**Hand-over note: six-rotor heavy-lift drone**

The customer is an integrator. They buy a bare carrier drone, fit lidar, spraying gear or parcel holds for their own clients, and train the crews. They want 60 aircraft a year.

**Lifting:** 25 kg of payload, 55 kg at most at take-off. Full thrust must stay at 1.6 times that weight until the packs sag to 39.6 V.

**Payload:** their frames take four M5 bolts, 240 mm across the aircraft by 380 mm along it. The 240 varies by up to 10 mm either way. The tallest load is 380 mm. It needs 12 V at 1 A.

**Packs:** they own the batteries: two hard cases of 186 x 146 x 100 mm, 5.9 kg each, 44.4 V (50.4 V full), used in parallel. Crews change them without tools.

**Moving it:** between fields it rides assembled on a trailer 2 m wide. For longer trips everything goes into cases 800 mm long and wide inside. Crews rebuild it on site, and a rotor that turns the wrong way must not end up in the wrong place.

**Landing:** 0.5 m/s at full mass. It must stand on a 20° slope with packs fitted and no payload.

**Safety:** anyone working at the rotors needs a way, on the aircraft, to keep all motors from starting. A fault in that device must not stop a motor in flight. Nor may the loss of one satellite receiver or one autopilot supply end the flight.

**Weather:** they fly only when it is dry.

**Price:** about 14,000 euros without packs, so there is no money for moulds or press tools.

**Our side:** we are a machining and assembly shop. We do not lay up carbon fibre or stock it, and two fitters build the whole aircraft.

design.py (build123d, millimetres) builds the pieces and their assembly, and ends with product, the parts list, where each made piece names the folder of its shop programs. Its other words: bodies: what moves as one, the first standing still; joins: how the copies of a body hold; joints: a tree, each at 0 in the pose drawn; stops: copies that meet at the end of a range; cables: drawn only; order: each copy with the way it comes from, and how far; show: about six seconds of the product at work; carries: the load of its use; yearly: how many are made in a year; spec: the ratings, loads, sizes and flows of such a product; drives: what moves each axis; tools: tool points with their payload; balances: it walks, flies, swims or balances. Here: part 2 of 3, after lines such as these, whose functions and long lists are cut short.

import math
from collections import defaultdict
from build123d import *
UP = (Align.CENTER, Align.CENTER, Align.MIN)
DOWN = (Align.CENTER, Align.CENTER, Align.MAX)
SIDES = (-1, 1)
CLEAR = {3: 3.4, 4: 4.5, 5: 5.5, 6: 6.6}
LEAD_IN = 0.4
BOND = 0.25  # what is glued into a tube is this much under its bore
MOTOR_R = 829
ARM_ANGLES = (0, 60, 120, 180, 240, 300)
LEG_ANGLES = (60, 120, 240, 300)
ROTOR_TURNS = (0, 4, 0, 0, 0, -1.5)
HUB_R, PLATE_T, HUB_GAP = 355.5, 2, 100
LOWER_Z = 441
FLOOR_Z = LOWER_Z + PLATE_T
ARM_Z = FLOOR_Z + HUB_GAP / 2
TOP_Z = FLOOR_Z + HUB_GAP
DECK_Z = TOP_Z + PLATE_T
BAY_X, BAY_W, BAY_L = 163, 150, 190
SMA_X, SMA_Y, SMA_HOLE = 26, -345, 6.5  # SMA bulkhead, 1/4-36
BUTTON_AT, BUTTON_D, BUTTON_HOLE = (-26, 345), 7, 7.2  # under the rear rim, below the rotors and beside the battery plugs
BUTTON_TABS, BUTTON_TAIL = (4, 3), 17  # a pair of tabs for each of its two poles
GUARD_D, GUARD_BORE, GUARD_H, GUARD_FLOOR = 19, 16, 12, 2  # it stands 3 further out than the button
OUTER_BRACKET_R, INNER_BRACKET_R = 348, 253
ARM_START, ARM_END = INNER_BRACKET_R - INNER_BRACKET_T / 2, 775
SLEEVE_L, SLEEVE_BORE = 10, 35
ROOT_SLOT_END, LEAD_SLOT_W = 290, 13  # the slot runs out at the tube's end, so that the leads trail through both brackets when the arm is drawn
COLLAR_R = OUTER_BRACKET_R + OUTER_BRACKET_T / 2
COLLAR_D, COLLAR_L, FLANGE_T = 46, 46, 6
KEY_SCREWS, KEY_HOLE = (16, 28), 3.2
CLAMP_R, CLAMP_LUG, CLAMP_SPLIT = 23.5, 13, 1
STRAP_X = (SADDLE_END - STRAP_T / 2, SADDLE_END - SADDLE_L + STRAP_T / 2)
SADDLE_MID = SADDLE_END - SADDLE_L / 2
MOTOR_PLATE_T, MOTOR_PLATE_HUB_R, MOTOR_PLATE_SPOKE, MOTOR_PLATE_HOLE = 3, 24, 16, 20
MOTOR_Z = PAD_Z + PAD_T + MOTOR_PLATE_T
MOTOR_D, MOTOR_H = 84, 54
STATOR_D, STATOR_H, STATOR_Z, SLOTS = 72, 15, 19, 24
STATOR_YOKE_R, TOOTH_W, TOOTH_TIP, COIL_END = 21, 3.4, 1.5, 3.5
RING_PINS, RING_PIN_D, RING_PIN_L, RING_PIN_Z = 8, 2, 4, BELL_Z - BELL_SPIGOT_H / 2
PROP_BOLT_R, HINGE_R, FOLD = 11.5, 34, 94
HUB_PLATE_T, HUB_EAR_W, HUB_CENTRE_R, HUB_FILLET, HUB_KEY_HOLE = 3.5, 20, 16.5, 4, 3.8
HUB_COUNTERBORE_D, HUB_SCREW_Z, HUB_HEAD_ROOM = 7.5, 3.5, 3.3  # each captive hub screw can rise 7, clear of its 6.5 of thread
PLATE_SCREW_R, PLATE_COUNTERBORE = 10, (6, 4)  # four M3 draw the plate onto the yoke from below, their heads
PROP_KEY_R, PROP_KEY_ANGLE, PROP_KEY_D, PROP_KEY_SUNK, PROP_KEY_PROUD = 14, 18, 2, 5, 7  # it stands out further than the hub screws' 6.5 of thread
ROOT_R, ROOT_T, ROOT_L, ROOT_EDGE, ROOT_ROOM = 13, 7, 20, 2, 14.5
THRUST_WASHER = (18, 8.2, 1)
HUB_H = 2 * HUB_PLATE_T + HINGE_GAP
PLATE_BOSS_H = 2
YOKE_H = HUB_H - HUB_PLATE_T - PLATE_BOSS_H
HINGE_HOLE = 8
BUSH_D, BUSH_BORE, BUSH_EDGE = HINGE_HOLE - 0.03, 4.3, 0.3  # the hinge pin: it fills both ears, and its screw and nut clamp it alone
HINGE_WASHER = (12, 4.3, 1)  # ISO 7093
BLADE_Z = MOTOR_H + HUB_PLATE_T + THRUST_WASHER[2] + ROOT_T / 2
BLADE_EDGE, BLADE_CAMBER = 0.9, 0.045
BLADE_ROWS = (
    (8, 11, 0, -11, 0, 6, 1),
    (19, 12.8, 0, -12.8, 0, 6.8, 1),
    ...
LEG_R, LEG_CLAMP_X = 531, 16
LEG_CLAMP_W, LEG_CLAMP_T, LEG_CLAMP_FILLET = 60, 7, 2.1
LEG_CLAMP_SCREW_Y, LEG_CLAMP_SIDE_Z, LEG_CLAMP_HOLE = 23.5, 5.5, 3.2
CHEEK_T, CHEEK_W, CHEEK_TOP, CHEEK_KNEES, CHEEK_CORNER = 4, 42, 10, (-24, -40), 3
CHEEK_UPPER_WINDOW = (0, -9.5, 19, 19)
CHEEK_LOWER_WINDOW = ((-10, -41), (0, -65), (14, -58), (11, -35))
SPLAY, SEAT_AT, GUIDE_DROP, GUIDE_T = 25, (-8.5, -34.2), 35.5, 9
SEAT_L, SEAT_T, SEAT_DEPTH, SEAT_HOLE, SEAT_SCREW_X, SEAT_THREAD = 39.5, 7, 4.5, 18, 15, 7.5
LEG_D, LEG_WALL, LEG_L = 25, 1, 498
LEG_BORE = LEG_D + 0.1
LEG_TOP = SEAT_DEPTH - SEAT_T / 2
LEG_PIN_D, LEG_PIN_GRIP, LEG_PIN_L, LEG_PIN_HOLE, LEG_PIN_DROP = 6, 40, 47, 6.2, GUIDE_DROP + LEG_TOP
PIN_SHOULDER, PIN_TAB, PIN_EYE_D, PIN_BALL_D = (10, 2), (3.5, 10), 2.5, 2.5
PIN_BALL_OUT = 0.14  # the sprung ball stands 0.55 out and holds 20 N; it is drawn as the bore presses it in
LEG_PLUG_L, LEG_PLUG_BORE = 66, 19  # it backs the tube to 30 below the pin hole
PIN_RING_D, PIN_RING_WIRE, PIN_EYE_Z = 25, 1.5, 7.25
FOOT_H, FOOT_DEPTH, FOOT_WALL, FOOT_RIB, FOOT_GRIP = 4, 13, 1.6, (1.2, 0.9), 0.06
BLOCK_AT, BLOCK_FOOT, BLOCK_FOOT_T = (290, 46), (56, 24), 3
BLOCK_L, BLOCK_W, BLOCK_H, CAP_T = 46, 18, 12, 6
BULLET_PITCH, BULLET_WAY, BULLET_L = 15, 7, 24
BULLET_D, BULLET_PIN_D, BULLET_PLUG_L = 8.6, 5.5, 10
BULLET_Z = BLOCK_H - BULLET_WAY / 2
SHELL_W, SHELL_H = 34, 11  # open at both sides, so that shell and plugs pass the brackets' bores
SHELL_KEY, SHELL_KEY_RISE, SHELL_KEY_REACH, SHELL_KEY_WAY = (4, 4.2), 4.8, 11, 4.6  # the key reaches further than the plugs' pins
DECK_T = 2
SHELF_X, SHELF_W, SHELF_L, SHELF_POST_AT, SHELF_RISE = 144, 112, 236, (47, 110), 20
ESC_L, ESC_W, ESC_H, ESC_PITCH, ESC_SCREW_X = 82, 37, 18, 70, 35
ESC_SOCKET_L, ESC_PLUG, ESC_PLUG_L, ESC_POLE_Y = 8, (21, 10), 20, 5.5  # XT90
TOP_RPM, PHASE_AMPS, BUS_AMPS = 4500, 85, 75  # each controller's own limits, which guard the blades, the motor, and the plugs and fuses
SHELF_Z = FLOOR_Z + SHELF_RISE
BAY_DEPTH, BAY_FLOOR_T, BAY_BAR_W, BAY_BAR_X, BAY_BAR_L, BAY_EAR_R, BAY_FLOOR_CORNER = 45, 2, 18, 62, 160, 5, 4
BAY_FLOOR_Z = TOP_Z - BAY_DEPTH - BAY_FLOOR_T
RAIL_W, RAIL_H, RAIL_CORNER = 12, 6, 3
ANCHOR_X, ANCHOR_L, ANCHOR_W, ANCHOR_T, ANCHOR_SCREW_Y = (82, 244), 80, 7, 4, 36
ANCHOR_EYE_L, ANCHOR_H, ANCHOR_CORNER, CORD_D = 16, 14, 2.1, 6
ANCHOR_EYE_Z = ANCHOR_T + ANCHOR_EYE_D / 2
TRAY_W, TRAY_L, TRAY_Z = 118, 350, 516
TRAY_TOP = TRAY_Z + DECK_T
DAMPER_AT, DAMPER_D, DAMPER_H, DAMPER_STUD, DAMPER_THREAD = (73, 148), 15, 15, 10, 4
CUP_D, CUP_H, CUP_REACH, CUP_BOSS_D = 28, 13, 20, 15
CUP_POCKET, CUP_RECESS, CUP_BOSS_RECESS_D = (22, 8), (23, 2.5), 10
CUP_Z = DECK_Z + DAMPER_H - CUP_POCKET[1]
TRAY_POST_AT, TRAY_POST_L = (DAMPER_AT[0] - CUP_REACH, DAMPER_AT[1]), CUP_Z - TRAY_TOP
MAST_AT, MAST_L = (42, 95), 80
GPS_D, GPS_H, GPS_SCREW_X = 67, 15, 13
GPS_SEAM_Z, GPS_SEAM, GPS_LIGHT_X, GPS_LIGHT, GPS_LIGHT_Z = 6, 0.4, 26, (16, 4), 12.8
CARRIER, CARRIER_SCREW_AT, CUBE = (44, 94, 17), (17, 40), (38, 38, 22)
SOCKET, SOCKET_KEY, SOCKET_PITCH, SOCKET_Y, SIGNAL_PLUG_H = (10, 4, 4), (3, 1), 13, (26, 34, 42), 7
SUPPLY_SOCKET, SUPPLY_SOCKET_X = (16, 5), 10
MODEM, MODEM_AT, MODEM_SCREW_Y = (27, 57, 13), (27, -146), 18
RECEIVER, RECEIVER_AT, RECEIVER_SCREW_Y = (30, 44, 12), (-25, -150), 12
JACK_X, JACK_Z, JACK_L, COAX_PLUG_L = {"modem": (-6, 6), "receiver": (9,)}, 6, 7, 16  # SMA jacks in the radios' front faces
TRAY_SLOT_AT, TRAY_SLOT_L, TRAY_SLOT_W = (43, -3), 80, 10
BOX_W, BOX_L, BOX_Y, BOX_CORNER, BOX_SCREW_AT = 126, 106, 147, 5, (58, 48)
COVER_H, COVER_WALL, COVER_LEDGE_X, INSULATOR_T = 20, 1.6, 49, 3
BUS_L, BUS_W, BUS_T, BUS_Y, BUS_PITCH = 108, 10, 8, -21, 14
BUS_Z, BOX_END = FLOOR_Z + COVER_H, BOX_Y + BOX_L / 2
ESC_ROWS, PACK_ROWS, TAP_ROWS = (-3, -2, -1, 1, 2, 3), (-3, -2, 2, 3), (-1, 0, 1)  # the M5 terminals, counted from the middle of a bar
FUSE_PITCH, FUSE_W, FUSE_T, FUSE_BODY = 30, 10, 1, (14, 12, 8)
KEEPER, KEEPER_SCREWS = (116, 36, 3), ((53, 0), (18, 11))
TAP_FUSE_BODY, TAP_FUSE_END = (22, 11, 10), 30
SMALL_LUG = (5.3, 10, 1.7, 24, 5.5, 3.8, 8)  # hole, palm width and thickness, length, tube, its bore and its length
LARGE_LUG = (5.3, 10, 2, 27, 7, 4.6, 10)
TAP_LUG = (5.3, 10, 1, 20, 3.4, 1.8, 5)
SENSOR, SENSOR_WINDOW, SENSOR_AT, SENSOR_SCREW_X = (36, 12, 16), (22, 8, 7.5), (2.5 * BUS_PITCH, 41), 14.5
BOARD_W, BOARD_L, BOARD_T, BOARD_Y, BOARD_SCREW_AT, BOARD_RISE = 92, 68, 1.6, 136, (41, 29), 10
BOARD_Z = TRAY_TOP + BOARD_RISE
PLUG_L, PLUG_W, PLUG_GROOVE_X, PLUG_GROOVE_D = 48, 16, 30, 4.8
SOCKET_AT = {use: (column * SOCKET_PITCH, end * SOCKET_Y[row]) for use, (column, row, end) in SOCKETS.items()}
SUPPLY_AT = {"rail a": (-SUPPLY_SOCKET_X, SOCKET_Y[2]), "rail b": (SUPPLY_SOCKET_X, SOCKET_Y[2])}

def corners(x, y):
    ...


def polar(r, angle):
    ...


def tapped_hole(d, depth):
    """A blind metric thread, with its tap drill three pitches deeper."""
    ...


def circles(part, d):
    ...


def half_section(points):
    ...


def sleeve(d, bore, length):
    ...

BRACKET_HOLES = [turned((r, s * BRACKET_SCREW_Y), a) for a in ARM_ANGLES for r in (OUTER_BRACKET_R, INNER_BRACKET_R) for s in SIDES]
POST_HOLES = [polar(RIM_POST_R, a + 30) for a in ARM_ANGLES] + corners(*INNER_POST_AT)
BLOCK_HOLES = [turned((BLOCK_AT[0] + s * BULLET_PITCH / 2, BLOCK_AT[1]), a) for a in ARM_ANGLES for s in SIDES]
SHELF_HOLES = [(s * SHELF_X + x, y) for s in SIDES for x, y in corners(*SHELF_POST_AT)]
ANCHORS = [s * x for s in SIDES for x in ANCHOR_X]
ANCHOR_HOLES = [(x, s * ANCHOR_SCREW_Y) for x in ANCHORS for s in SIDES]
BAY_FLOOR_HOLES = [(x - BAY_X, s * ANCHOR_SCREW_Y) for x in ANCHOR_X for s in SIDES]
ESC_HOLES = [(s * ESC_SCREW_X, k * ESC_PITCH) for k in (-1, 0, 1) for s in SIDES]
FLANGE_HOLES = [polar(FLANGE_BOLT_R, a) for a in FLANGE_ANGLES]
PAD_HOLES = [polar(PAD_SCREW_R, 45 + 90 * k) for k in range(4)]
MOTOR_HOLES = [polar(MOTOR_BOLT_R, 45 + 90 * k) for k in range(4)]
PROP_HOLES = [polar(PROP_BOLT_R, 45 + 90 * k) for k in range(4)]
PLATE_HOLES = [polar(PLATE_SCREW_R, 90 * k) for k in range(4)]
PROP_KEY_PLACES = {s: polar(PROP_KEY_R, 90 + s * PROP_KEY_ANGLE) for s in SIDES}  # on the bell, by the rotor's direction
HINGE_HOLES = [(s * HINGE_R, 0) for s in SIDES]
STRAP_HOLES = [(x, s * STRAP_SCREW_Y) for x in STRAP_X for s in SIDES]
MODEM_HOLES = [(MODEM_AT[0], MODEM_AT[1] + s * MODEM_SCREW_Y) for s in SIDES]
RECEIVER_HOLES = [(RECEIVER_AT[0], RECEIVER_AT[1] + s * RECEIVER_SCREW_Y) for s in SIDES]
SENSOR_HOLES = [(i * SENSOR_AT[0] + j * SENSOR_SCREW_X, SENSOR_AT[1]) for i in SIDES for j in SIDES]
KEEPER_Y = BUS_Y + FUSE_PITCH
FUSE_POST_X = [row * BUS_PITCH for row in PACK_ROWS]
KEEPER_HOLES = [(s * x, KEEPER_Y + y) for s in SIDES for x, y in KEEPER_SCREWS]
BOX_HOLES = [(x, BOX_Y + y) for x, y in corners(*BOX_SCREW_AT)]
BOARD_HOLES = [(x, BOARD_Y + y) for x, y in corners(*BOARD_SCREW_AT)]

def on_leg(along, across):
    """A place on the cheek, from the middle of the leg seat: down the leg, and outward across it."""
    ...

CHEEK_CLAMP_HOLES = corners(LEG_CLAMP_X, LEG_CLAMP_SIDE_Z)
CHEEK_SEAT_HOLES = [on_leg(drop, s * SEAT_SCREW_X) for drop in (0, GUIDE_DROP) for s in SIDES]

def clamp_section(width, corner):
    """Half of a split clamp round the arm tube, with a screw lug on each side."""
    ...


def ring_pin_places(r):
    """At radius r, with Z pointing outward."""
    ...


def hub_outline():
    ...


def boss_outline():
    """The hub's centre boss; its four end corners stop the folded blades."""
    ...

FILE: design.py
def make_hub_plate():
    """Its boss stands on z = 0."""
    with BuildPart() as plate:
        extrude(boss_outline(), amount=PLATE_BOSS_H)
        with BuildSketch(Plane.XY.offset(PLATE_BOSS_H)):
            add(hub_outline())
        extrude(amount=HUB_PLATE_T)
        with Locations(*PROP_HOLES):
            Hole(HUB_KEY_HOLE / 2)  # a 3 mm key reaches the hub screws through these
            Hole(HUB_COUNTERBORE_D / 2, HUB_HEAD_ROOM)
        with Locations(*PLATE_HOLES):
            Hole(3 / 2)
        with Locations(*HINGE_HOLES):
            Hole(HINGE_HOLE / 2)
    return plate.part


CHORD_STEPS = (0, 0.03, 0.1, 0.22, 0.38, 0.55, 0.72, 0.88, 1)


def blade_points(row, side):
    """From leading to trailing edge: the back (side 1), the face (-1) or the camber line (0) of one section."""
    x, y0, z0, y1, z1, thick, flat = row
    points = []
    for s in CHORD_STEPS:
        camber = z0 + (z1 - z0) * s + 4 * BLADE_CAMBER * (1 - flat) * (y0 - y1) * s * (1 - s)
        full = (1 - flat) * 2.6 * math.sqrt(s) * (1 - s) + flat * math.sqrt(1 - (2 * s - 1) ** 4)
        points.append((x, y0 + (y1 - y0) * s, camber + side * (BLADE_EDGE + (thick - BLADE_EDGE) * full) / 2))
    return points


def blade_section(row):
    back, face = (Edge.make_spline([Vector(p) for p in blade_points(row, s)], parameters=list(CHORD_STEPS)) for s in (1, -1))
    return Face(Wire([back, Edge.make_line(back @ 1, face @ 1), face, Edge.make_line(face @ 0, back @ 0)]))


def make_ccw_blade():
    """The steel bush that is laminated into its eye is drawn as part of it."""
    with BuildPart() as blade:
        with BuildSketch():
            RegularPolygon(ROOT_R, 8, major_radius=False, rotation=360 / 16)
            Rectangle(ROOT_L, 2 * ROOT_R, align=(Align.MIN, Align.CENTER))
        extrude(amount=ROOT_T / 2, both=True)
        fillet(blade.edges(), ROOT_EDGE)
        loft([blade_section(row) for row in BLADE_ROWS])
        Hole(HINGE_HOLE / 2, ROOT_T)
    return blade.part


def make_cw_blade():
    with BuildPart() as blade:
        add(mirror(make_ccw_blade(), Plane.XZ, mode=Mode.PRIVATE))
    return blade.part


def make_hinge_bush():
    with BuildPart() as bush:
        add(sleeve(BUSH_D, BUSH_BORE, HUB_H))
        chamfer(circles(bush, BUSH_D), BUSH_EDGE)
    return bush.part


def make_propeller_key():
    """It keeps a propeller of the wrong direction off the bell."""
    with BuildPart() as key:
        Cylinder(PROP_KEY_D / 2, PROP_KEY_SUNK + PROP_KEY_PROUD, align=UP)
        chamfer(key.edges().filter_by(GeomType.CIRCLE), 0.2)
    return key.part


# Leg
def make_leg_clamp():
    with BuildPart() as clamp:
        extrude(clamp_section(LEG_CLAMP_W, LEG_CLAMP_FILLET), amount=LEG_CLAMP_T / 2, both=True)
        with Locations(*[Pos(s * LEG_CLAMP_SCREW_Y, 0) * Rot(90, 0, 0) for s in SIDES]):
            Hole(LEG_CLAMP_HOLE / 2)
        with Locations(*[Pos(s * LEG_CLAMP_W / 2, LEG_CLAMP_SIDE_Z) * Rot(0, 90, 0) for s in SIDES]):
            Hole(3 / 2, LEG_CLAMP_W / 2 - LEG_CLAMP_SCREW_Y)
    return clamp.part


def make_leg_cheek():
    x, toe = CHEEK_W / 2, GUIDE_DROP + 5.5
    with BuildPart() as cheek:
        with BuildSketch() as outline:
            Polygon((x, CHEEK_TOP), (-x, CHEEK_TOP), (-x, CHEEK_KNEES[0]), on_leg(-2, -SEAT_L / 2), on_leg(toe, -SEAT_L / 2), on_leg(toe, SEAT_L / 2), (x, CHEEK_KNEES[1]), align=None)
            Polygon(*CHEEK_LOWER_WINDOW, align=None, mode=Mode.SUBTRACT)
            with Locations(CHEEK_UPPER_WINDOW[:2]):
                Rectangle(*CHEEK_UPPER_WINDOW[2:], mode=Mode.SUBTRACT)
            fillet(outline.vertices(), CHEEK_CORNER)
        extrude(amount=CHEEK_T / 2, both=True)
        with Locations(*CHEEK_CLAMP_HOLES, *CHEEK_SEAT_HOLES):
            Hole(CLEAR[3] / 2)
    return cheek.part


def cross_plate(thickness):
    with BuildPart() as plate:
        Box(SEAT_L, LEG_CLAMP_W, thickness)
        with Locations(*[Pos(x, y) * Rot(90, 0, 0) for x, y in corners(SEAT_SCREW_X, LEG_CLAMP_W / 2)]):
            tapped_hole(3, SEAT_THREAD)
    return plate.part


def make_leg_seat():
    with BuildPart() as seat:
        add(cross_plate(SEAT_T))
        with Locations(Pos(0, 0, -SEAT_T / 2) * Rot(180, 0, 0)):
            CounterBoreHole(SEAT_HOLE / 2, LEG_BORE / 2, SEAT_DEPTH)
        chamfer(circles(seat, LEG_BORE).sort_by(Axis.Z)[0], LEAD_IN)
    return seat.part


def make_leg_guide():
    with BuildPart() as guide:
        add(cross_plate(GUIDE_T))
        Hole(LEG_BORE / 2)
        chamfer(circles(guide, LEG_BORE).sort_by(Axis.Z)[0], LEAD_IN)
        with Locations(Rot(0, 90, 0)):
            Hole(LEG_PIN_HOLE / 2)
    return guide.part


def pinned_tube(d, bore, length):
    """It hangs down from z = 0."""
    with BuildPart() as tube:
        Cylinder(d / 2, length, align=DOWN)
        Hole(bore / 2)
        with Locations(Pos(0, 0, -LEG_PIN_DROP) * Rot(0, 90, 0)):
            Hole(LEG_PIN_HOLE / 2, d)
    return tube.part


def make_leg_tube():
    return pinned_tube(LEG_D, LEG_D - 2 * LEG_WALL, LEG_L)


def make_leg_plug():
    return pinned_tube(LEG_D - 2 * LEG_WALL - BOND, LEG_PLUG_BORE, LEG_PLUG_L)


def make_foot():
    """The tube ends on z = 0."""
    bore = LEG_D - 2 * LEG_WALL
    with BuildPart() as foot:
        Cylinder(LEG_D / 2, FOOT_H, align=UP)
        fillet(foot.edges().sort_by(Axis.Z)[-1], 0.4 * FOOT_H)
        Cylinder(bore / 2 - FOOT_RIB[0], FOOT_DEPTH, align=DOWN)
        with Locations(*[(0, 0, -FOOT_DEPTH * k / 4.6) for k in (1, 2, 3, 4)]):
            Cylinder((bore + FOOT_GRIP) / 2, FOOT_RIB[1], align=UP)  # the ribs grip bores of 20 to 23; they are drawn nearly as this tube squeezes them
        Cylinder(bore / 2 - FOOT_RIB[0] - FOOT_WALL, FOOT_DEPTH, align=DOWN, mode=Mode.SUBTRACT)
    return foot.part


def make_leg_pin():
    with BuildPart() as pin:
        Cylinder(LEG_PIN_D / 2, PIN_TAB[1], align=UP)
        Box(LEG_PIN_D, PIN_TAB[0], PIN_TAB[1], align=UP, mode=Mode.INTERSECT)
        Cylinder(PIN_SHOULDER[0] / 2, PIN_SHOULDER[1], align=UP)
        Cylinder(LEG_PIN_D / 2, LEG_PIN_L, align=DOWN)
        chamfer(pin.edges().sort_by(Axis.Z)[0], 0.15 * LEG_PIN_D)
        with Locations(Pos(0, 0, PIN_EYE_Z) * Rot(90, 0, 0)):
            Hole(PIN_EYE_D / 2)
        with Locations((0, (LEG_PIN_D - PIN_BALL_D) / 2 + PIN_BALL_OUT, -LEG_PIN_GRIP - PIN_BALL_D / 2)):
            Sphere(PIN_BALL_D / 2)
    return pin.part


def make_pin_ring():
    with BuildPart() as ring:
        Torus((PIN_RING_D - PIN_RING_WIRE) / 2, PIN_RING_WIRE / 2)
    return ring.part


# Bought electrics
def case(size, holes, corner=3):
    """A cased unit with M3 inserts in its underside."""
    with BuildPart() as unit:
        with BuildSketch():
            RectangleRounded(*size[:2], corner)
        extrude(amount=size[2])
        chamfer(unit.edges().group_by(Axis.Z)[-1], 0.8)
        with Locations(*holes):
            Hole(3 / 2, 6)
    return unit.part


def power_outline(grip=0):
    """Two cut corners key it."""
    with BuildSketch() as outline:
        Rectangle(ESC_PLUG[0] + 2 * grip, ESC_PLUG[1] + 2 * grip)
        chamfer(outline.vertices().group_by(Axis.X)[0], 3)
    return outline.sketch


def make_controller_plug():
    """It points along +X to the origin."""
    with BuildPart() as plug:
        extrude(Plane.YZ * power_outline(0.02), amount=ESC_PLUG_L, dir=(-1, 0, 0))
    return plug.part


def make_speed_controller():
    with BuildPart() as esc:
        add(case((ESC_L, ESC_W, ESC_H), [(s * ESC_SCREW_X, 0) for s in SIDES]))
        with Locations((0, 0, ESC_H)), GridLocations(0, 5, 1, 6):
            Box(ESC_L - 16, 3, 4, align=DOWN, mode=Mode.SUBTRACT)  # cooling fins
        with BuildSketch(Plane.YZ.offset(-ESC_L / 2)):
            with Locations((0, ESC_H / 2)):
                Rectangle(ESC_PLUG[0] + 3, ESC_PLUG[1] + 3)
                add(power_outline(), mode=Mode.SUBTRACT)
        extrude(amount=-ESC_SOCKET_L)
    return esc.part


def socket_outline(size):
    with BuildSketch() as outline:
        Rectangle(*size[:2])
        with Locations((0, size[1] / 2)):
            Rectangle(*SOCKET_KEY, align=(Align.CENTER, Align.MIN))
    return outline.sketch


def make_keyed_plug(size):
    with BuildPart() as plug:
        with BuildSketch():
            add(socket_outline(size))
            offset(amount=0.02, kind=Kind.INTERSECTION)  # its latch is drawn as a grip in the socket
        extrude(amount=SIGNAL_PLUG_H)
    return plug.part


def make_autopilot_carrier():
    with BuildPart() as carrier:
        add(case(CARRIER, corners(*CARRIER_SCREW_AT)))
        with BuildSketch(Plane.XY.offset(CARRIER[2])):
            for size, places in ((SOCKET, SOCKET_AT), (SUPPLY_SOCKET, SUPPLY_AT)):
                with Locations(*places.values()):
                    add(socket_outline(size))
        extrude(amount=-SOCKET[2], mode=Mode.SUBTRACT)
    return carrier.part


def make_autopilot_cube():
    with BuildPart() as cube:
        Box(*CUBE, align=UP)
        chamfer(cube.edges().filter_by(Axis.Z) + cube.edges().group_by(Axis.Z)[-1], 2)
    return cube.part


def radio(size, screw_y, jacks, corner):
    with BuildPart() as unit:
        add(case(size, [(0, s * screw_y) for s in SIDES], corner))
        with Locations(*[Pos(x, -size[1] / 2, JACK_Z) * Rot(90, 0, 0) for x in jacks]):
            Cylinder(SMA_D / 2, JACK_L, align=UP)
    return unit.part


def make_telemetry_modem():
    return radio(MODEM, MODEM_SCREW_Y, JACK_X["modem"], 2)


def make_control_receiver():
    return radio(RECEIVER, RECEIVER_SCREW_Y, JACK_X["receiver"], 2)


def make_coax_plug():
    """It seats on the jack's end, at z = 0."""
    with BuildPart() as plug:
        with BuildSketch(Plane.XY.offset(-5)):
            RegularPolygon(4, 6, major_radius=False)
        extrude(amount=8)
        Cylinder(2.2, COAX_PLUG_L - 5, align=UP)
        Cylinder(SMA_D / 2, 5, align=DOWN, mode=Mode.SUBTRACT)
    return plug.part


def make_current_sensor():
    width, height, z = SENSOR_WINDOW
    with BuildPart() as sensor:
        add(case(SENSOR, [(s * SENSOR_SCREW_X, 0) for s in SIDES], 2))
        with Locations((0, 0, z)):
            Box(width, SENSOR[1], height, mode=Mode.SUBTRACT)
    return sensor.part


def make_pack_fuse():
    """Its tabs lie on z = 0, one hole on the origin and the other along X."""
    with BuildPart() as fuse:
        with Locations((FUSE_PITCH / 2, 0, FUSE_T / 2)):
            Box(FUSE_PITCH + FUSE_W, FUSE_W, FUSE_T)
            Box(*FUSE_BODY)
        with Locations((0, 0), (FUSE_PITCH, 0)):
            Hole(LARGE_LUG[0] / 2)
    return fuse.part


def make_tap_fuse():
    """Its ring tab lies on z = 0; the lead leaves along X."""
    with BuildPart() as fuse:
        Cylinder(FUSE_W / 2, FUSE_T, align=UP)
        Box(FUSE_W, FUSE_W, FUSE_T, align=(Align.MIN, Align.CENTER, Align.MIN))
        with Locations((TAP_FUSE_END, 0, FUSE_T)):
            Box(*TAP_FUSE_BODY, align=(Align.MAX, Align.CENTER, Align.CENTER))
        Hole(TAP_LUG[0] / 2)
    return fuse.part


def make_lug(hole, width, thickness, length, tube, bore, barrel):
    """The palm lies on z = 0; the lead leaves along X."""
    end = length - width / 2
    with BuildPart() as lug:
        with BuildSketch():
            Circle(width / 2)
            Rectangle(width / 2 + 0.1, width, align=(Align.MIN, Align.CENTER))
            Circle(hole / 2, mode=Mode.SUBTRACT)
        extrude(amount=thickness)
        for x, size in ((width / 2, (width, thickness, 0.2 * thickness)), (end - barrel, (tube, tube, tube / 2 - 0.02))):
            with BuildSketch(Plane.YZ.offset(x)):
                RectangleRounded(*size, align=(Align.CENTER, Align.MIN))
        loft()
        with Locations(Pos(end, 0, tube / 2) * Rot(0, 90, 0)):
            Cylinder(tube / 2, barrel, align=DOWN)
            Cylinder(bore / 2, barrel - 1, align=DOWN, mode=Mode.SUBTRACT)
    return lug.part


def make_satellite_antenna():
    r = GPS_D / 2
    with BuildPart() as antenna:
        revolve(half_section([(0, 0), (r - 6, 0), (r, 4), (r, GPS_H - 4), (r - 2, GPS_H - 2), (r / 2, GPS_H - 0.5), (r / 2 - 0.5, GPS_H), (0, GPS_H)]), Axis.Z)
        with Locations((0, 0, GPS_SEAM_Z)):
            add(sleeve(GPS_D + 2, GPS_D - 2 * GPS_SEAM, GPS_SEAM), mode=Mode.SUBTRACT)  # between lid and base
        with BuildSketch(Plane.XY.offset(GPS_LIGHT_Z)), GridLocations(2 * GPS_LIGHT_X, 0, 2, 1):
            SlotOverall(*GPS_LIGHT, rotation=90)  # windows of the status lights
        extrude(amount=GPS_H, mode=Mode.SUBTRACT)
        with GridLocations(2 * GPS_SCREW_X, 0, 2, 1):
            Hole(3 / 2, 6)
    return antenna.part


def make_arming_button():
    with BuildPart() as button:
        Cylinder(9.5 / 2, 12, align=DOWN)
        with GridLocations(*BUTTON_TABS, 2, 2):
            Box(2, 0.6, BUTTON_TAIL, align=DOWN)
        Cylinder(BUTTON_D / 2, 6, align=UP)
        Cylinder(4 / 2, 11, align=UP)
    return button.part


def make_button_guard():
    """A collar round the button, held by the button's nut."""
    with BuildPart() as guard:
        Cylinder(GUARD_D / 2, GUARD_H, align=UP)
        with Locations((0, 0, GUARD_H)):
            CounterBoreHole(BUTTON_HOLE / 2, GUARD_BORE / 2, GUARD_H - GUARD_FLOOR)
    return guard.part


SMA_D, SMA_PITCH, SMA_H, SMA_TAIL = 6.35, 0.706, 17, 14

WHIP_UP, WHIP_DOWN = (44, 5), (32, 14)  # length, and how much of the bulkhead it covers


def make_sma_bulkhead():
    """The panel's outer face is z = 0."""
    with BuildPart() as bulkhead:
        with BuildSketch(Plane.XY.offset(-PLATE_T)):
            RegularPolygon(4, 6, major_radius=False)
        extrude(amount=-2)
        with Locations((0, 0, -PLATE_T)):
            Cylinder(SMA_D / 2, SMA_H + PLATE_T, align=UP)
        Cylinder(2.2, SMA_TAIL, align=DOWN)
    return bulkhead.part


def whip(length, socket):
    with BuildPart() as antenna:
        Cylinder(4, socket + 3, align=UP)
        Cylinder(3.4, length, align=UP)
        fillet(antenna.edges().sort_by(Axis.Z)[-1], 2)
        Hole(SMA_D / 2, socket + 1)
    return antenna.part


def make_control_whip():
    return whip(*WHIP_UP)


def make_telemetry_whip():
    return whip(*WHIP_DOWN)


def make_bullet_connector():
    """The socket, which the block holds by its waist."""
    with BuildPart() as bullet:
        Cylinder(BULLET_D / 2, BULLET_L)
        Cylinder(BULLET_WAY, BLOCK_W + 0.2, mode=Mode.SUBTRACT)
        Cylinder(BULLET_WAY / 2 - 0.05, BULLET_L)
        with Locations((0, 0, BULLET_L / 2)):
            Hole(BULLET_PIN_D / 2, BULLET_PLUG_L + 1)
    return bullet.part


def make_bullet_plug():
    with BuildPart() as plug:
        Cylinder(BULLET_D / 2, BULLET_PLUG_L, align=UP)
        Cylinder(BULLET_PIN_D / 2 + 0.02, BULLET_PLUG_L, align=DOWN)  # sprung
    return plug.part


def make_plug_shell():
    """It keeps an arm's three plugs in their order. Its key lies above them, toward -Y, and fits the phase cap one way up only."""
    with BuildPart() as shell:
        with BuildSketch():
            Rectangle(SHELL_W, SHELL_H)
            with GridLocations(BULLET_PITCH, 0, 3, 1):
                Circle((BULLET_D + BOND) / 2, mode=Mode.SUBTRACT)
        extrude(amount=BULLET_PLUG_L)
        with Locations((0, -SHELL_KEY_RISE, -SHELL_KEY_REACH)):
            Box(*SHELL_KEY, SHELL_KEY_REACH + BULLET_PLUG_L, align=(Align.CENTER, Align.MAX, Align.MIN))
    return shell.part


def make_battery_plug():
    """The lead enters at x = 0."""
    along = (Align.MIN, Align.CENTER, Align.CENTER)
    with BuildPart() as plug:
        Box(PLUG_L - 12, PLUG_W, PLUG_W, align=along)
        Box(PLUG_L, PLUG_W - 2, PLUG_W - 2, align=along)
        with Locations((PLUG_L - 10, 0, 0)):
            Box(10, PLUG_W - 5, 4, align=along, mode=Mode.SUBTRACT)
        with Locations((PLUG_L - 5, 0, 0)):
            Box(5, PLUG_W, 4, align=along, mode=Mode.SUBTRACT)
        with Locations(*[Pos(PLUG_GROOVE_X, 0, s * PLUG_W / 2) * Rot(90, 0, 0) for s in SIDES]):
            Hole(PLUG_GROOVE_D / 2)  # for the pin that locks a pair together
    return plug.part


def make_battery_cord():
    """Shock cord across a bay, knotted behind both hooks; it starts in the inner one. Over a pack it is half as long again, and pulls about 60 N."""
    span = ANCHOR_X[1] - ANCHOR_X[0]
    with BuildPart() as cord:
        with BuildLine() as path:
            Line((-8, 0, 0), (6, 0, 0))
            Spline((6, 0, 0), (0.22 * span, -6, -2), (0.65 * span, 9, 2), (span - 6, 0, 0), tangents=((1, 0, 0), (1, 0, 0)))
            Line((span - 6, 0, 0), (span + 8, 0, 0))
        with BuildSketch(Plane.YZ.offset(-8)):
            Circle(CORD_D / 2)
        sweep(path=path.wire())
        with Locations((-8, 0, 0), (span + 8, 0, 0)):
            Box(8.8, 10, 9)
        fillet(cord.edges().filter_by(GeomType.LINE).filter_by(lambda e: abs(e.center().Z) > 4 or abs(e.center().Y) > 4.5), 1.3)
    return cord.part


def make_damper():
    with BuildPart() as damper:
        Cylinder(DAMPER_D / 2, DAMPER_H, align=UP)
        Cylinder(4 / 2, DAMPER_STUD, align=DOWN)
        with Locations((0, 0, DAMPER_H)):
            Hole(4 / 2, DAMPER_THREAD)
    return damper.part


# Standard fasteners
CAP_HEADS = {3: (5.5, 3, 2.5), 4: (7, 4, 3), 5: (8.5, 5, 4)}  # diameter, height, key
BUTTON_HEADS = {4: (7.6, 2.2, 2.5)}
WASHERS = {5: (10, 5.3, 1)}  # outside, bore, thickness


def make_cap_screw(d, length):
    head_d, head_h, key = CAP_HEADS[d]
    with BuildPart() as screw:
        Cylinder(head_d / 2, head_h, align=UP)
        chamfer(screw.edges().sort_by(Axis.Z)[-1], 0.08 * d)
        Cylinder(d / 2, length, align=DOWN)
        with BuildSketch(Plane.XY.offset(head_h)):
            RegularPolygon(key / 2, 6, major_radius=False)
        extrude(amount=-0.55 * head_h, mode=Mode.SUBTRACT)
    return screw.part


def make_button_screw(d, length):
    head_d, head_h, key = BUTTON_HEADS[d]
    r = head_d / 2
    with BuildPart() as screw:
        revolve(half_section([(0, -length), (d / 2, -length), (d / 2, 0), (r, 0), (r, 0.15 * head_h), (0.9 * r, 0.4 * head_h), (0.42 * r, head_h), (0, head_h)]), Axis.Z)
        with BuildSketch(Plane.XY.offset(head_h)):
            RegularPolygon(key / 2, 6, major_radius=False)
        extrude(amount=-0.6 * head_h, mode=Mode.SUBTRACT)
    return screw.part


def make_set_screw():
    with BuildPart() as screw:
        Cylinder(3 / 2, 5, align=DOWN)
        with BuildSketch():
            RegularPolygon(1.5 / 2, 6, major_radius=False)
        extrude(amount=-1.5, mode=Mode.SUBTRACT)
    return screw.part


def make_nut(d, flats, height, collar=0):
    with BuildPart() as nut:
        with BuildSketch():
            RegularPolygon(flats / 2, 6, major_radius=False)
        extrude(amount=height)
        Cylinder(flats / 2 - 0.25, height + collar, align=UP)
        Hole(d / 2)
    return nut.part


# Places of all copies, in the order of assembly. A screw that has no lock nut goes in with medium thread locker.
PLACES, BODIES = defaultdict(list), {"frame": []}
JOINS, JOINTS, STOPS, DRIVES, CABLES = [], [], [], [], []
HOME, FLIP = Location(), Rot(180, 0, 0)
ABOVE, BELOW, OUTWARD = (0, 0, 1), (0, 0, -1), (1, 0, 0)
ACROSS_ARM = Location(Plane.YZ)  # a flat piece stands square to the arm


def point(frame, at=(0, 0, 0)):
    return [round(v, 3) for v in (frame * Pos(*at)).position]


def way(frame, to):
    return [round(v, 6) for v in ((frame * Pos(*to)).position - frame.position).normalized()]


def put(piece, frame, places, source=ABOVE, travel=30, body="frame"):
    """One step of the assembly: copies of a piece at places in the frame, all coming from one side."""
    names = []
    for place in places:
        PLACES[piece].append(frame * place)
        names.append(f"{piece}-{len(PLACES[piece])}")
    BODIES.setdefault(body, []).extend(names)
    return {"put": names, "from": way(frame, source), "travel": travel}


def screws(piece, frame, holes, z, side=1, body="frame", travel=35):
    """Screws or nuts on the face at height z, from above (side 1) or from below."""
    return put(piece, frame, [Pos(x, y, z) * (HOME if side > 0 else FLIP) for x, y in holes], (0, 0, side), travel, body)


def together(first, *others):
    return {**first, "put": [name for step in (first, *others) for name in step["put"]]}


def group(name, steps, frame, source, travel):
    return [{"group": name, "steps": steps}, {"put": ["@" + name], "from": way(frame, source), "travel": travel}]


def name(step):
    return step["put"][0]


def join(kind, step, other):
    JOINS.extend([copy, name(other), kind] for copy in step["put"])


def cable(d, finish, points, end="frame"):
    """A cable along the points, each corner rounded as widely as its two legs allow; its last point is on the body end."""
    line = [Vector(*p) for p in points]
    legs = [b - a for a, b in zip(line, line[1:])]
    turns = [0, *(math.tan(math.radians(a.get_angle(b)) / 2) for a, b in zip(legs, legs[1:])), 0]
    room = [leg.length / max(before + after, 0.001) for leg, before, after in zip(legs, turns, turns[1:])]
    passes = [(line[0], legs[0])]
    for k in range(1, len(legs)):
        reach = min(room[k - 1], room[k], 15 * d) * turns[k]
        passes += [(line[k] - legs[k - 1].normalized() * reach, legs[k - 1]), (line[k] + legs[k].normalized() * reach, legs[k])]
    passes = [passes[0], *(p for before, p in zip(passes, passes[1:]) if min((p[0] - before[0]).length, (p[0] - line[-1]).length) > 0.5), (line[-1], legs[-1])]
    through = [["frame", [round(v, 1) for v in at], [round(v, 3) for v in leg.normalized()]] for at, leg in passes]
    through[-1][0] = end
    CABLES.append({"d": d, "finish": finish, "through": through})


def arm_frame(angle):
    return Rot(0, 0, angle) * Pos(0, 0, ARM_Z)


def spin(angle):
    """1 for a rotor that turns anticlockwise, seen from above."""
    return -1 if angle % 120 else 1


def root_frame(angle, r):
    """Brackets and collars stand point down under clockwise rotors, so that an arm fits upright only where it belongs."""
    return arm_frame(angle) * Pos(r, 0, 0) * ACROSS_ARM * Rot(0, 0, 90 - 90 * spin(angle))


def block_frame(angle):
    return Rot(0, 0, angle) * Pos(*BLOCK_AT, FLOOR_Z)


def bullet_places(angle):
    """With Z pointing away from the arm."""
    return [block_frame(angle) * Pos(k * BULLET_PITCH, 0, BULLET_Z) * Rot(-90, 0, 0) for k in (-1, 0, 1)]


def controller_frame(side, row):
    """Its supply socket faces the middle of the hub."""
    return Pos(side * SHELF_X, row * ESC_PITCH, SHELF_Z + DECK_T) * Rot(0, 0, 90 - 90 * side)


def lower_hub():
    block_frames = [block_frame(a) for a in ARM_ANGLES]
    bullets = [place for a in ARM_ANGLES for place in bullet_places(a)]
    steps = [
        put("Lower plate", HOME, [Pos(0, 0, LOWER_Z)]),
        put("Outer bracket", HOME, [root_frame(a, OUTER_BRACKET_R) for a in ARM_ANGLES]),
        put("Inner bracket", HOME, [root_frame(a, INNER_BRACKET_R) for a in ARM_ANGLES]),
        put("Hub post", HOME, [Pos(*at, FLOOR_Z) for at in POST_HOLES]),
        screws("Screw M3x8", HOME, BRACKET_HOLES + POST_HOLES, LOWER_Z, -1),
        put("Phase block", HOME, block_frames),
        put("Bullet connector", HOME, bullets),
        put("Phase cap", HOME, [f * Pos(0, 0, BLOCK_H) for f in block_frames]),
        screws("Screw M3x20", HOME, BLOCK_HOLES, LOWER_Z, -1),
        put("Shelf standoff", HOME, [Pos(*at, FLOOR_Z) for at in SHELF_HOLES]),
        screws("Screw M3x8", HOME, SHELF_HOLES, LOWER_Z, -1),
    ]
    plugs = []
    for s in SIDES:
        shelf, frames = Pos(s * SHELF_X, 0, SHELF_Z), [controller_frame(s, k) for k in (-1, 0, 1)]
        controllers = put("Speed controller", HOME, frames)
        plugs.append(put("Controller plug", HOME, [f * Pos(-ESC_L / 2, 0, ESC_H / 2) for f in frames], (-s, 0, 0), 15))
        JOINS.extend([plug, controller, "press"] for plug, controller in zip(plugs[-1]["put"], controllers["put"]))
        steps += group(f"controllers {s}", [put("Controller shelf", shelf, [HOME]), controllers, screws("Screw M3x6", shelf, ESC_HOLES, 0, -1)], HOME, ABOVE, 100)
    return [
        *steps, screws("Screw M3x8", HOME, SHELF_HOLES, SHELF_Z + DECK_T), *power_bus(), *plugs,
        put("Arming button", HOME, [Pos(*BUTTON_AT, FLOOR_Z) * FLIP]),
        put("Button guard", HOME, [Pos(*BUTTON_AT, LOWER_Z) * FLIP], BELOW),
        put("Button nut", HOME, [Pos(*BUTTON_AT, LOWER_Z - GUARD_FLOOR) * FLIP], BELOW),
        *bulkhead(Pos(SMA_X, SMA_Y, LOWER_Z) * FLIP, "Telemetry whip", WHIP_DOWN),
    ]


def bulkhead(frame, antenna=None, size=None):
    steps = [put("SMA bulkhead", frame, [HOME], BELOW), put("SMA nut", frame, [HOME])]
    return steps + [put(antenna, frame, [Pos(0, 0, SMA_H - size[1])])] if antenna else steps


# The two faces of the bus insulator, each with Z pointing away from it
FACES = {"plus": Pos(0, BOX_Y, BUS_Z + INSULATOR_T), "minus": Pos(0, BOX_Y, BUS_Z) * Rot(0, 180, 0)}


def terminal(pole, row, lift=0, beyond=0):
    """On a bar, or on the fuse post beyond it; X points to the rear."""
    return FACES[pole] * Pos(row * BUS_PITCH * (1 if pole == "plus" else -1), BUS_Y + beyond, BUS_T + lift) * Rot(0, 0, 90)


def under_lug(pole, row):
    """A fuse's tab, or a minus lug, lies first on each terminal."""
    return FUSE_T if pole == "plus" else (LARGE_LUG if row in PACK_ROWS else TAP_LUG)[2]


# The lugs' barrels hang toward the insulator, which keeps plus and minus close
ESC_LUGS = {(pole, row): terminal(pole, row, under_lug(pole, row) + SMALL_LUG[2]) * Rot(0, 0, 180) * FLIP for pole in FACES for row in ESC_ROWS}
PACK_LUGS = {
    **{("plus", row): terminal("plus", row, FUSE_T + LARGE_LUG[2], FUSE_PITCH) * FLIP for row in PACK_ROWS},
    **{("minus", row): terminal("minus", row, LARGE_LUG[2]) * FLIP for row in PACK_ROWS},
}
TAP_LUGS = {row: terminal("minus", row, TAP_LUG[2]) * FLIP for row in TAP_ROWS}


def power_bus():
    """Built on the bench with all its leads, which end in plugs, and shut in between its two covers."""
    plus = FACES["plus"]
    insulator = put("Bus insulator", HOME, [Pos(0, BOX_Y, BUS_Z)])
    bars = [put("Bus bar", face, [Pos(0, BUS_Y, 0)]) for face in FACES.values()]
    join("glue", together(*bars), insulator)
    steps = [
        insulator, *bars,
        put("Fuse post", plus, [Pos(x, KEEPER_Y) for x in FUSE_POST_X]),
        put("Post keeper", plus, [HOME]),
        screws("Screw M3x12", plus, KEEPER_HOLES, KEEPER[2]),
        screws("Lock nut M3", plus, KEEPER_HOLES, -INSULATOR_T, -1),
        put("Current sensor", plus, [Pos(s * SENSOR_AT[0], SENSOR_AT[1]) for s in SIDES]),
        screws("Screw M3x8", plus, SENSOR_HOLES, -INSULATOR_T, -1),
        put("Pack fuse", HOME, [terminal("plus", row) for row in PACK_ROWS]),
        put("Tap fuse", HOME, [terminal("plus", row) for row in TAP_ROWS]),
        put("Tap lug", HOME, TAP_LUGS.values(), BELOW),
    ]
    for pole, side in zip(FACES, (ABOVE, BELOW)):
        full = [terminal(pole, row, under_lug(pole, row) + SMALL_LUG[2]) for row in ESC_ROWS]
        full += [terminal(pole, row, FUSE_T + LARGE_LUG[2], FUSE_PITCH) for row in PACK_ROWS if pole == "plus"]
        middle, on_washer = terminal(pole, 0, under_lug(pole, 0)), Pos(0, 0, WASHERS[5][2])
        steps += [
            put("Large lug", HOME, [PACK_LUGS[pole, row] for row in PACK_ROWS], side),
            put("Small lug", HOME, [ESC_LUGS[pole, row] for row in ESC_ROWS], side),
            put("Washer M5", HOME, [*full, middle], side),
            put("Screw M5x10", HOME, [place * on_washer for place in full], side),
            put("Screw M5x8", HOME, [middle * on_washer], side),
        ]
    return [
        put("Bus cover", HOME, [FACES["minus"]]), *group("bus", steps, HOME, ABOVE, 40), put("Bus cover", HOME, [plus]),
        screws("Screw M4x55", HOME, BOX_HOLES, LOWER_Z, -1, travel=60),
        screws("Lock nut M4", HOME, BOX_HOLES, BUS_Z + INSULATOR_T + COVER_H),
    ]


def jacks(radio, at, size):
    """The ends of a radio's jacks, with Z pointing forward."""
    return [Pos(at[0] + x, at[1] - size[1] / 2 - JACK_L, TRAY_TOP + JACK_Z) * Rot(90, 0, 0) for x in JACK_X[radio]]


JACKS = jacks("receiver", RECEIVER_AT, RECEIVER) + jacks("modem", MODEM_AT, MODEM)


def avionics():
    top, mast_top = Pos(0, 0, TRAY_TOP), TRAY_TOP + MAST_L
    steps = [
        put("Avionics tray", HOME, [Pos(0, 0, TRAY_Z)]),
        together(put("Autopilot carrier", top, [HOME]), put("Autopilot cube", top, [Pos(0, 0, CARRIER[2])])),
        put("Telemetry modem", top, [Pos(*MODEM_AT)]),
        put("Control receiver", top, [Pos(*RECEIVER_AT)]),
        put("Board standoff", top, [Pos(*at) for at in BOARD_HOLES]),
        screws("Screw M3x6", HOME, corners(*CARRIER_SCREW_AT) + MODEM_HOLES + RECEIVER_HOLES + BOARD_HOLES, TRAY_Z, -1),
        put("Tray post", top, [Pos(*at) for at in corners(*TRAY_POST_AT)]),
        put("Antenna post", top, [Pos(*at) for at in corners(*MAST_AT)]),
        screws("Screw M3x8", HOME, corners(*TRAY_POST_AT) + corners(*MAST_AT), TRAY_Z, -1),
        put("Regulator board", HOME, [Pos(0, BOARD_Y, BOARD_Z)]),
        screws("Screw M3x6", HOME, BOARD_HOLES, BOARD_Z + BOARD_T),
    ]
    for s in SIDES:
        bar = Pos(0, s * MAST_AT[1], mast_top)
        steps += group(f"antenna {s}", [
            put("Antenna bar", bar, [HOME]),
            put("Satellite antenna", bar, [Pos(0, 0, DECK_T)]),
            screws("Bright screw M3x6", bar, [(-GPS_SCREW_X, 0), (GPS_SCREW_X, 0)], 0, -1),
        ], HOME, ABOVE, 30)
    return steps + [screws("Bright screw M3x8", HOME, corners(*MAST_AT), mast_top + DECK_T)]


def tray_plugs():
    """They go in once the hub is shut, and come out before its top plate is lifted."""
    sockets = Pos(0, 0, TRAY_TOP + CARRIER[2] - SOCKET[2])
    plugs = [put(piece, sockets, [Pos(*at) for at in places.values()], travel=10) for piece, places in (("Signal plug", SOCKET_AT), ("Supply plug", SUPPLY_AT))]
    JOINS.extend([plug, "Autopilot carrier-1", "press"] for plug in together(*plugs)["put"])
    return [*plugs, put("Coax plug", HOME, JACKS, (0, -1, 0), 10)]


def battery_floor(side):
    bay = Pos(side * BAY_X, 0, BAY_FLOOR_Z)
    floor, pads = put("Battery floor", bay, [HOME]), put("Battery pad", bay, [Pos(s * BAY_BAR_X, 0, BAY_FLOOR_T) for s in SIDES])
    join("glue", pads, floor)
    posts = put("Floor post", bay, [Pos(*at, BAY_FLOOR_T) for at in BAY_FLOOR_HOLES])
    return group(f"battery floor {side}", [floor, pads, posts, screws("Screw M3x8", bay, BAY_FLOOR_HOLES, 0, -1)], HOME, BELOW, 30)


def upper_hub():
    plate = put("Top plate", HOME, [Pos(0, 0, TOP_Z)])
    rails = put("Bay rail", HOME, [Pos(s * BAY_X, -(BAY_L + RAIL_W) / 2, DECK_Z) for s in SIDES])
    anchors = put("Cord anchor", HOME, [Pos(x, 0, DECK_Z) * ACROSS_ARM for x in ANCHORS])
    cords = put("Battery cord", HOME, [Pos(s * ANCHOR_X[0], 0, DECK_Z + ANCHOR_EYE_Z) * Rot(0, 0, 90 - 90 * s) for s in SIDES])
    join("glue", rails, plate)
    JOINS.extend([cords["put"][k // 2], anchor, "tie"] for k, anchor in enumerate(anchors["put"]))
    steps = [
        plate, rails, anchors, *battery_floor(-1), *battery_floor(1),
        screws("Screw M3x12", HOME, ANCHOR_HOLES, DECK_Z + ANCHOR_T),
        {"put": cords["put"], "in_place": "tied"},
        put("Damper", HOME, [Pos(*at, DECK_Z) for at in corners(*DAMPER_AT)]),
        screws("Lock nut M4", HOME, corners(*DAMPER_AT), TOP_Z, -1),
        put("Damper cup", HOME, [Pos(x, y, CUP_Z) * Rot(0, 0, 0 if x > 0 else 180) for x, y in corners(*DAMPER_AT)]),
        screws("Button screw M4x6", HOME, corners(*DAMPER_AT), CUP_Z + CUP_H - CUP_RECESS[1]),
        *group("avionics", avionics(), HOME, BELOW, 120),
        screws("Screw M3x16", HOME, corners(*TRAY_POST_AT), CUP_Z + CUP_H - CUP_RECESS[1]),
        *bulkhead(Pos(-SMA_X, SMA_Y, DECK_Z), "Control whip", WHIP_UP),
        *bulkhead(Pos(SMA_X, SMA_Y, DECK_Z)),
    ]
    return group("upper hub", steps, HOME, ABOVE, 80) + [screws("Screw M3x8", HOME, BRACKET_HOLES, DECK_Z), screws("Bright screw M3x8", HOME, POST_HOLES, DECK_Z), *tray_plugs()]


def motor(frame, k, sense):
    rotor, turn = f"rotor {k}", Rot(0, 0, ROTOR_TURNS[k - 1])
    fixed = [put(part, frame, [HOME]) for part in ("Motor base", "Stator core", "Stator winding")]
    turning = [put(part, frame, [turn], body=rotor) for part in ("Motor bell", "Rotor ring", "Magnet ring", "Motor shaft")]
    pins = put("Ring pin", frame * turn, ring_pin_places(MOTOR_D / 2 - RING_PIN_L), body=rotor)
    key = put("Propeller key", frame * turn, [Pos(*PROP_KEY_PLACES[sense], MOTOR_H - PROP_KEY_SUNK)], body=rotor)
    join("glue", key, turning[0])
    JOINTS.append({"name": rotor, "type": "hinge", "on": "frame", "moves": rotor, "at": point(frame), "axis": [0, 0, sense]})
    DRIVES.append({"joint": rotor, "by": [name(fixed[0]), name(turning[0])], "rated": 4.2, "peak": 6, "speed": TOP_RPM * 360 // 60})  # 0.071 N m/A at 60 and 85 A; the speed controller bounds peak and speed
    return [
        together(*fixed, *turning, pins),
        key,
        put("Motor plate", frame, [Pos(0, 0, -MOTOR_PLATE_T)], BELOW),
        screws("Screw M4x10", frame, MOTOR_HOLES, -MOTOR_PLATE_T, -1),
    ]


def propeller(frame, k, sense):
    """Built on the bench; it goes on and comes off whole, by its four captive screws. The hinge nuts take 2.5 N m."""
    rotor, hub = f"rotor {k}", frame * Pos(0, 0, MOTOR_H) * Rot(0, 0, 90)
    over_root, under_nut = HUB_PLATE_T + THRUST_WASHER[2] + ROOT_T, HUB_H + HINGE_WASHER[2]
    yoke = put("CCW yoke" if sense > 0 else "CW yoke", hub, [HOME], body=rotor)
    lower = screws("Blade washer", hub, HINGE_HOLES, HUB_PLATE_T, body=rotor)
    steps = [yoke, screws("Screw M4x10", hub, PROP_HOLES, HUB_SCREW_Z, body=rotor), screws("Hinge bush", hub, HINGE_HOLES, 0, body=rotor), lower]
    blades = []
    for s, washer, letter in zip(SIDES, lower["put"], "ab"):
        body, hinge = f"blade {k}{letter}", frame * Pos(0, s * HINGE_R, BLADE_Z)
        blades.append(put("CCW blade" if sense > 0 else "CW blade", hinge, [Rot(0, 0, s * (90 + FOLD))], body=body))
        JOINTS.append({"name": body, "type": "hinge", "on": rotor, "moves": body, "at": point(hinge), "axis": [0, 0, -s], "range": [0, 2 * FOLD], "holds_by": [washer, name(blades[-1])]})
        STOPS.extend({"joint": body, "at": at, "between": [name(blades[-1]), name(yoke)]} for at in (0, 2 * FOLD))
    steps += blades[::sense] + [  # the blade whose leading edge overlaps goes on last
        screws("Blade washer", hub, HINGE_HOLES, over_root, body=rotor),
        screws("Hinge spring", hub, HINGE_HOLES, over_root + THRUST_WASHER[2], body=rotor),
        put("Hub plate", hub, [Pos(0, 0, YOKE_H)], body=rotor),
        screws("Screw M3x12", hub, PLATE_HOLES, PLATE_COUNTERBORE[1], -1, rotor),
        screws("Hinge washer", hub, HINGE_HOLES, 0, -1, rotor),
        screws("Hinge screw", hub, HINGE_HOLES, -HINGE_WASHER[2], -1, rotor),
        screws("Hinge washer", hub, HINGE_HOLES, HUB_H, body=rotor),
        screws("Hinge nut", hub, HINGE_HOLES, under_nut, body=rotor),
    ]
    return group(f"propeller {k}", steps, frame, ABOVE, 30)


def leg(angle, tube):
    k = LEG_ANGLES.index(angle) + 1
    frame = arm_frame(angle) * Pos(LEG_R, 0, 0)
    seat = frame * Pos(SEAT_AT[0], 0, SEAT_AT[1]) * Rot(0, -SPLAY, 0)
    side = frame * Location(Plane.XZ)
    lugs, face = corners(LEG_CLAMP_X, LEG_CLAMP_SCREW_Y), LEG_CLAMP_W / 2 + CHEEK_T
    upper = put("Leg clamp", frame, [Pos(s * LEG_CLAMP_X, 0, 0) * ACROSS_ARM for s in SIDES])
    lower = put("Leg clamp", frame, [Pos(s * LEG_CLAMP_X, 0, 0) * FLIP * ACROSS_ARM for s in SIDES], BELOW)
    join("clamp", together(upper, lower), tube)
    guide = put("Leg guide", seat, [Pos(0, 0, -GUIDE_DROP)], BELOW)
    steps = [upper, lower, screws("Screw M3x30", frame, lugs, CLAMP_LUG), screws("Lock nut M3", frame, lugs, -CLAMP_LUG, -1)]
    for s in SIDES:
        steps += [put("Leg cheek", side, [Pos(0, 0, s * (face - CHEEK_T / 2))], (0, 0, s)), screws("Bright screw M3x8", side, CHEEK_CLAMP_HOLES, s * face, s)]
    steps += [put("Leg seat", seat, [HOME], BELOW, 60), guide]
    steps += [screws("Screw M3x10", side, CHEEK_SEAT_HOLES, s * face, s) for s in SIDES]

    body, top = f"leg {k}", seat * Pos(0, 0, LEG_TOP)
    leg_tube, plug = put("Leg tube", top, [HOME], body=body), put("Leg plug", top, [HOME], travel=60, body=body)
    foot = put("Foot", top, [Pos(0, 0, -LEG_L) * FLIP], BELOW, body=body)
    join("glue", plug, leg_tube)
    join("press", foot, leg_tube)
    outside = 1 if angle in (120, 300) else -1  # the ring lies to the side away from the nose and tail
    pin_body, head = f"leg pin {k}", seat * Pos(SEAT_L / 2, 0, -GUIDE_DROP) * Rot(0, 90, 0) * Rot(0, 0, 90 * outside)
    ring_r = (PIN_RING_D - PIN_RING_WIRE) / 2
    pin = put("Leg pin", head, [HOME], travel=55, body=pin_body)
    ring = put("Pin ring", head, [Pos(ring_r, 0, PIN_EYE_Z)], body=pin_body)  # it swings freely in its eye
    JOINTS.append({"name": pin_body, "type": "slide", "on": "frame", "moves": pin_body, "at": point(head), "axis": way(head, ABOVE), "range": [0, LEG_PIN_L], "comes_out": True, "holds_by": [name(pin), name(guide)]})
    JOINTS.append({"name": body, "type": "slide", "on": "frame", "moves": body, "at": point(top), "axis": way(top, BELOW), "range": [0, 43], "comes_out": True, "lifted": True, "after": {pin_body: 41}, "holds_by": [name(pin), name(leg_tube)]})
    lanyard = [(SEAT_SCREW_X, -face - 2, -3), (30, -face - 8, -6), (38, -10, -12), (37, 30, -9), (SEAT_L / 2 + PIN_EYE_Z, 2 * ring_r + 6, 0), (SEAT_L / 2 + PIN_EYE_Z, 2 * ring_r, 0)]
    lanyard = [Vector(*point(seat * Pos(0, 0, -GUIDE_DROP), (x, outside * y, z))) for x, y, z in lanyard]
    cable(1.2, "stainless steel", lanyard, pin_body)
    for a, b in zip(lanyard[1:3], lanyard[2:4]):  # its two ferrules
        cable(3, "aluminium", [a + (b - a) * share for share in (0.45, 0.63)])
    return steps + group(body, [leg_tube, plug, foot], top, BELOW, 50) + [together(pin, ring)]


def arm(angle):
    k, frame, root = ARM_ANGLES.index(angle) + 1, arm_frame(angle), root_frame(angle, COLLAR_R)
    pad = frame * Pos(MOTOR_R, 0, 0)
    tube = put("Arm tube", frame, [Pos(ARM_START, 0, 0)])
    liner = put("Tube sleeve", frame, [Pos(ARM_END - SLEEVE_L, 0, 0) * ACROSS_ARM], OUTWARD)
    collar = put("Arm collar", root, [HOME], BELOW, 160)
    keys = put("Set screw", root, [Pos(0, COLLAR_D / 2, z) * Rot(-90, 0, 0) for z in KEY_SCREWS], (0, 1, 0))
    mount = put("Motor mount", pad, [HOME])
    straps = put("Mount strap", pad, [Pos(x, 0, 0) * FLIP * ACROSS_ARM for x in STRAP_X], BELOW)
    join("glue", together(liner, collar), tube)
    join("clamp", together(mount, straps), tube)
    plugs = put("Bullet plug", HOME, [place * Pos(0, 0, BULLET_L / 2) for place in bullet_places(angle)], (*polar(1, angle + 90), 0), 25)
    JOINS.extend([plug, plug.replace("plug", "connector"), "press"] for plug in plugs["put"])
    shell = put("Plug shell", HOME, [bullet_places(angle)[1] * Pos(0, 0, BULLET_L / 2)], (*polar(1, angle + 90), 0), 15)
    join("glue", plugs, shell)
    return [
        *group(f"arm {k}", [tube, liner, collar, keys], frame, OUTWARD, 120),
        screws("Screw M5x16", root, FLANGE_HOLES, FLANGE_T),
        *(leg(angle, tube) if angle in LEG_ANGLES else []),
        mount, straps, screws("Screw M3x20", pad, STRAP_HOLES, CLAMP_LUG),
        *group(f"motor {k}", motor(pad * Pos(0, 0, MOTOR_Z), k, spin(angle)), pad, ABOVE, 30),
        screws("Screw M3x8", pad, PAD_HOLES, MOTOR_Z),
        *group(f"lead plugs {k}", [shell, plugs], HOME, (*polar(1, angle + 90), 0), 15),
    ]


# Battery plugs: where the red one's lead enters and how it points, the black one's place beside it, the side of its pack, and a corner of its leads
PLUG_PAIRS = (
    (Pos(-62, 334, 556) * Rot(0, 0, 180), (0, 0, PLUG_W), -1, (-33, 311, 585)),
    (Pos(-2, 340, 574) * Rot(0, 12, 0), (0, -PLUG_W, 0), -1, (-34, 308, 585)),
    (Pos(130, 328, 560) * Rot(0, 0, -8), (0, -PLUG_W, 0), 1, (98, 297, 572)),
    (Pos(88, 336, 580) * Rot(0, 0, 248), (0, 0, -PLUG_W), 1, (132, 346, 578)),
)


def battery_plugs():
    """They hang on their leads."""
    return [together(put("Red battery plug", HOME, [frame]), put("Black battery plug", HOME, [frame * Pos(*beside)])) for frame, beside, *_ in PLUG_PAIRS]

ORDER = lower_hub() + upper_hub() + [step for a in ARM_ANGLES for step in arm(a)] + battery_plugs()
ORDER += [step for k, a in enumerate(ARM_ANGLES, 1) for step in propeller(arm_frame(a) * Pos(MOTOR_R, 0, MOTOR_Z) * Rot(0, 0, ROTOR_TURNS[k - 1]), k, spin(a))]

# Wiring
LEAD_D, SLEEVE, COLOURS = 3.6, "dark grey fabric", {"plus": "red rubber", "minus": "black rubber"}
BLACK = COLOURS["minus"]
ESC_Z, LEAD_Z = SHELF_Z + DECK_T + ESC_H / 2, FLOOR_Z + BULLET_Z
ESC_IN, ESC_OUT = SHELF_X - ESC_L / 2, SHELF_X + ESC_L / 2


def beside(points, side, across, over=0):
    """A line that follows the points at a distance: across them toward side."""
    line = [Vector(*p) for p in points]
    legs = [(b - a).normalized() for a, b in zip(line, line[1:])]
    shifted = []
    for at, before, after in zip(line, legs[:1] + legs, legs + legs[-1:]):
        along = (before + after).normalized()
        u = (Vector(side) - along * along.dot(Vector(side))).normalized()
        shifted.append(tuple(at + u * across + along.cross(u) * over / along.dot(after)))
    return shifted


def phase_leads():
    """Motor to bullet plugs, in a braided sleeve that guards them in both slots of the arm tube; from the sockets through the inner bracket to the speed controller."""
    low, window, slot, out = LEAD_Z - ARM_Z, -37, MOTOR_R + SADDLE_MID, ROOT_SLOT_END - 17
    in_arm = [(slot + 19, 0, 29.5), (slot + 7.5, 0, 29.5), (slot - 22, 0, 0), (out, 0, 0), (out, 32, 0)]
    for angle in ARM_ANGLES:
        frame, (side, row) = arm_frame(angle), (round(v) for v in polar(1.1, angle))
        to_controller = [(side * (ESC_OUT + 30), row * (ESC_PITCH + 65), ESC_Z)] * abs(row) + [(side * (ESC_OUT + 28), row * ESC_PITCH, ESC_Z), (side * ESC_OUT, row * ESC_PITCH, ESC_Z)]
        in_hub = [point(frame, (BLOCK_AT[0], 0, window)), point(frame, (ARM_START - (32 if row else 12), 0, window)), *to_controller]
        cable(9, SLEEVE, [point(frame, p) for p in in_arm])
        for k, lift in ((-1, -1), (0, 2), (1, -1)):
            w, (x, y) = k * (LEAD_D + 0.2), (BLOCK_AT[0] + k * BULLET_PITCH, BLOCK_AT[1])
            at_motor = [(MOTOR_R - 25, w, MOTOR_Z + STATOR_Z - COIL_END), (MOTOR_R - 35, w, 26), (MOTOR_R - 45, w / 2, 27 + lift / 2)]
            bundled = [(along, w / 2, z + lift) for along, _, z in in_arm[:3]] + [(out + w / 2, across, lift) for across in (0, 46)]
            plug = y + BULLET_L / 2 + BULLET_PLUG_L
            cable(LEAD_D, BLACK, [point(frame, p) for p in at_motor + bundled + [(x, plug + 18, -14), (x, plug + 18, low), (x, plug, low)]])
            cable(LEAD_D, BLACK, [point(frame, (x, y - BULLET_L / 2, low)), point(frame, (x, -w, low + 2)), *beside(in_hub, ABOVE, 0, -w)[1:]])


def out_of(lug, size, straight):
    """The mouth of a lug, and a point straight behind it."""
    _, width, _, length, tube, *_ = size
    return [point(lug, (length - width / 2 + k, 0, tube / 2)) for k in (0, straight)]


# Each pack's sleeve; the way of each controller's pair of leads, by its terminal; and the way of the regulator's six feed wires
TRUNKS = {-1: [(-44, 222, 496), (-55, 222, 540), (-50, 268, 570), (-40, 292, 579)], 1: [(44, 222, 496), (55, 222, 540), (76, 268, 566), (90, 286, 570)]}
ESC_RUNS = {1: [(14, 72), (22, 0), (40, -ESC_PITCH)], 2: [(28, 72), (38, 0)], 3: [(42, ESC_PITCH)]}
FEED_RUN = [(0, 224, 476), (0, 224, 503), (-TRAY_SLOT_AT[0], 150, 503), (-TRAY_SLOT_AT[0], 14, 503), (-TRAY_SLOT_AT[0], 14, 556), (-53, MAST_AT[1], 560)]
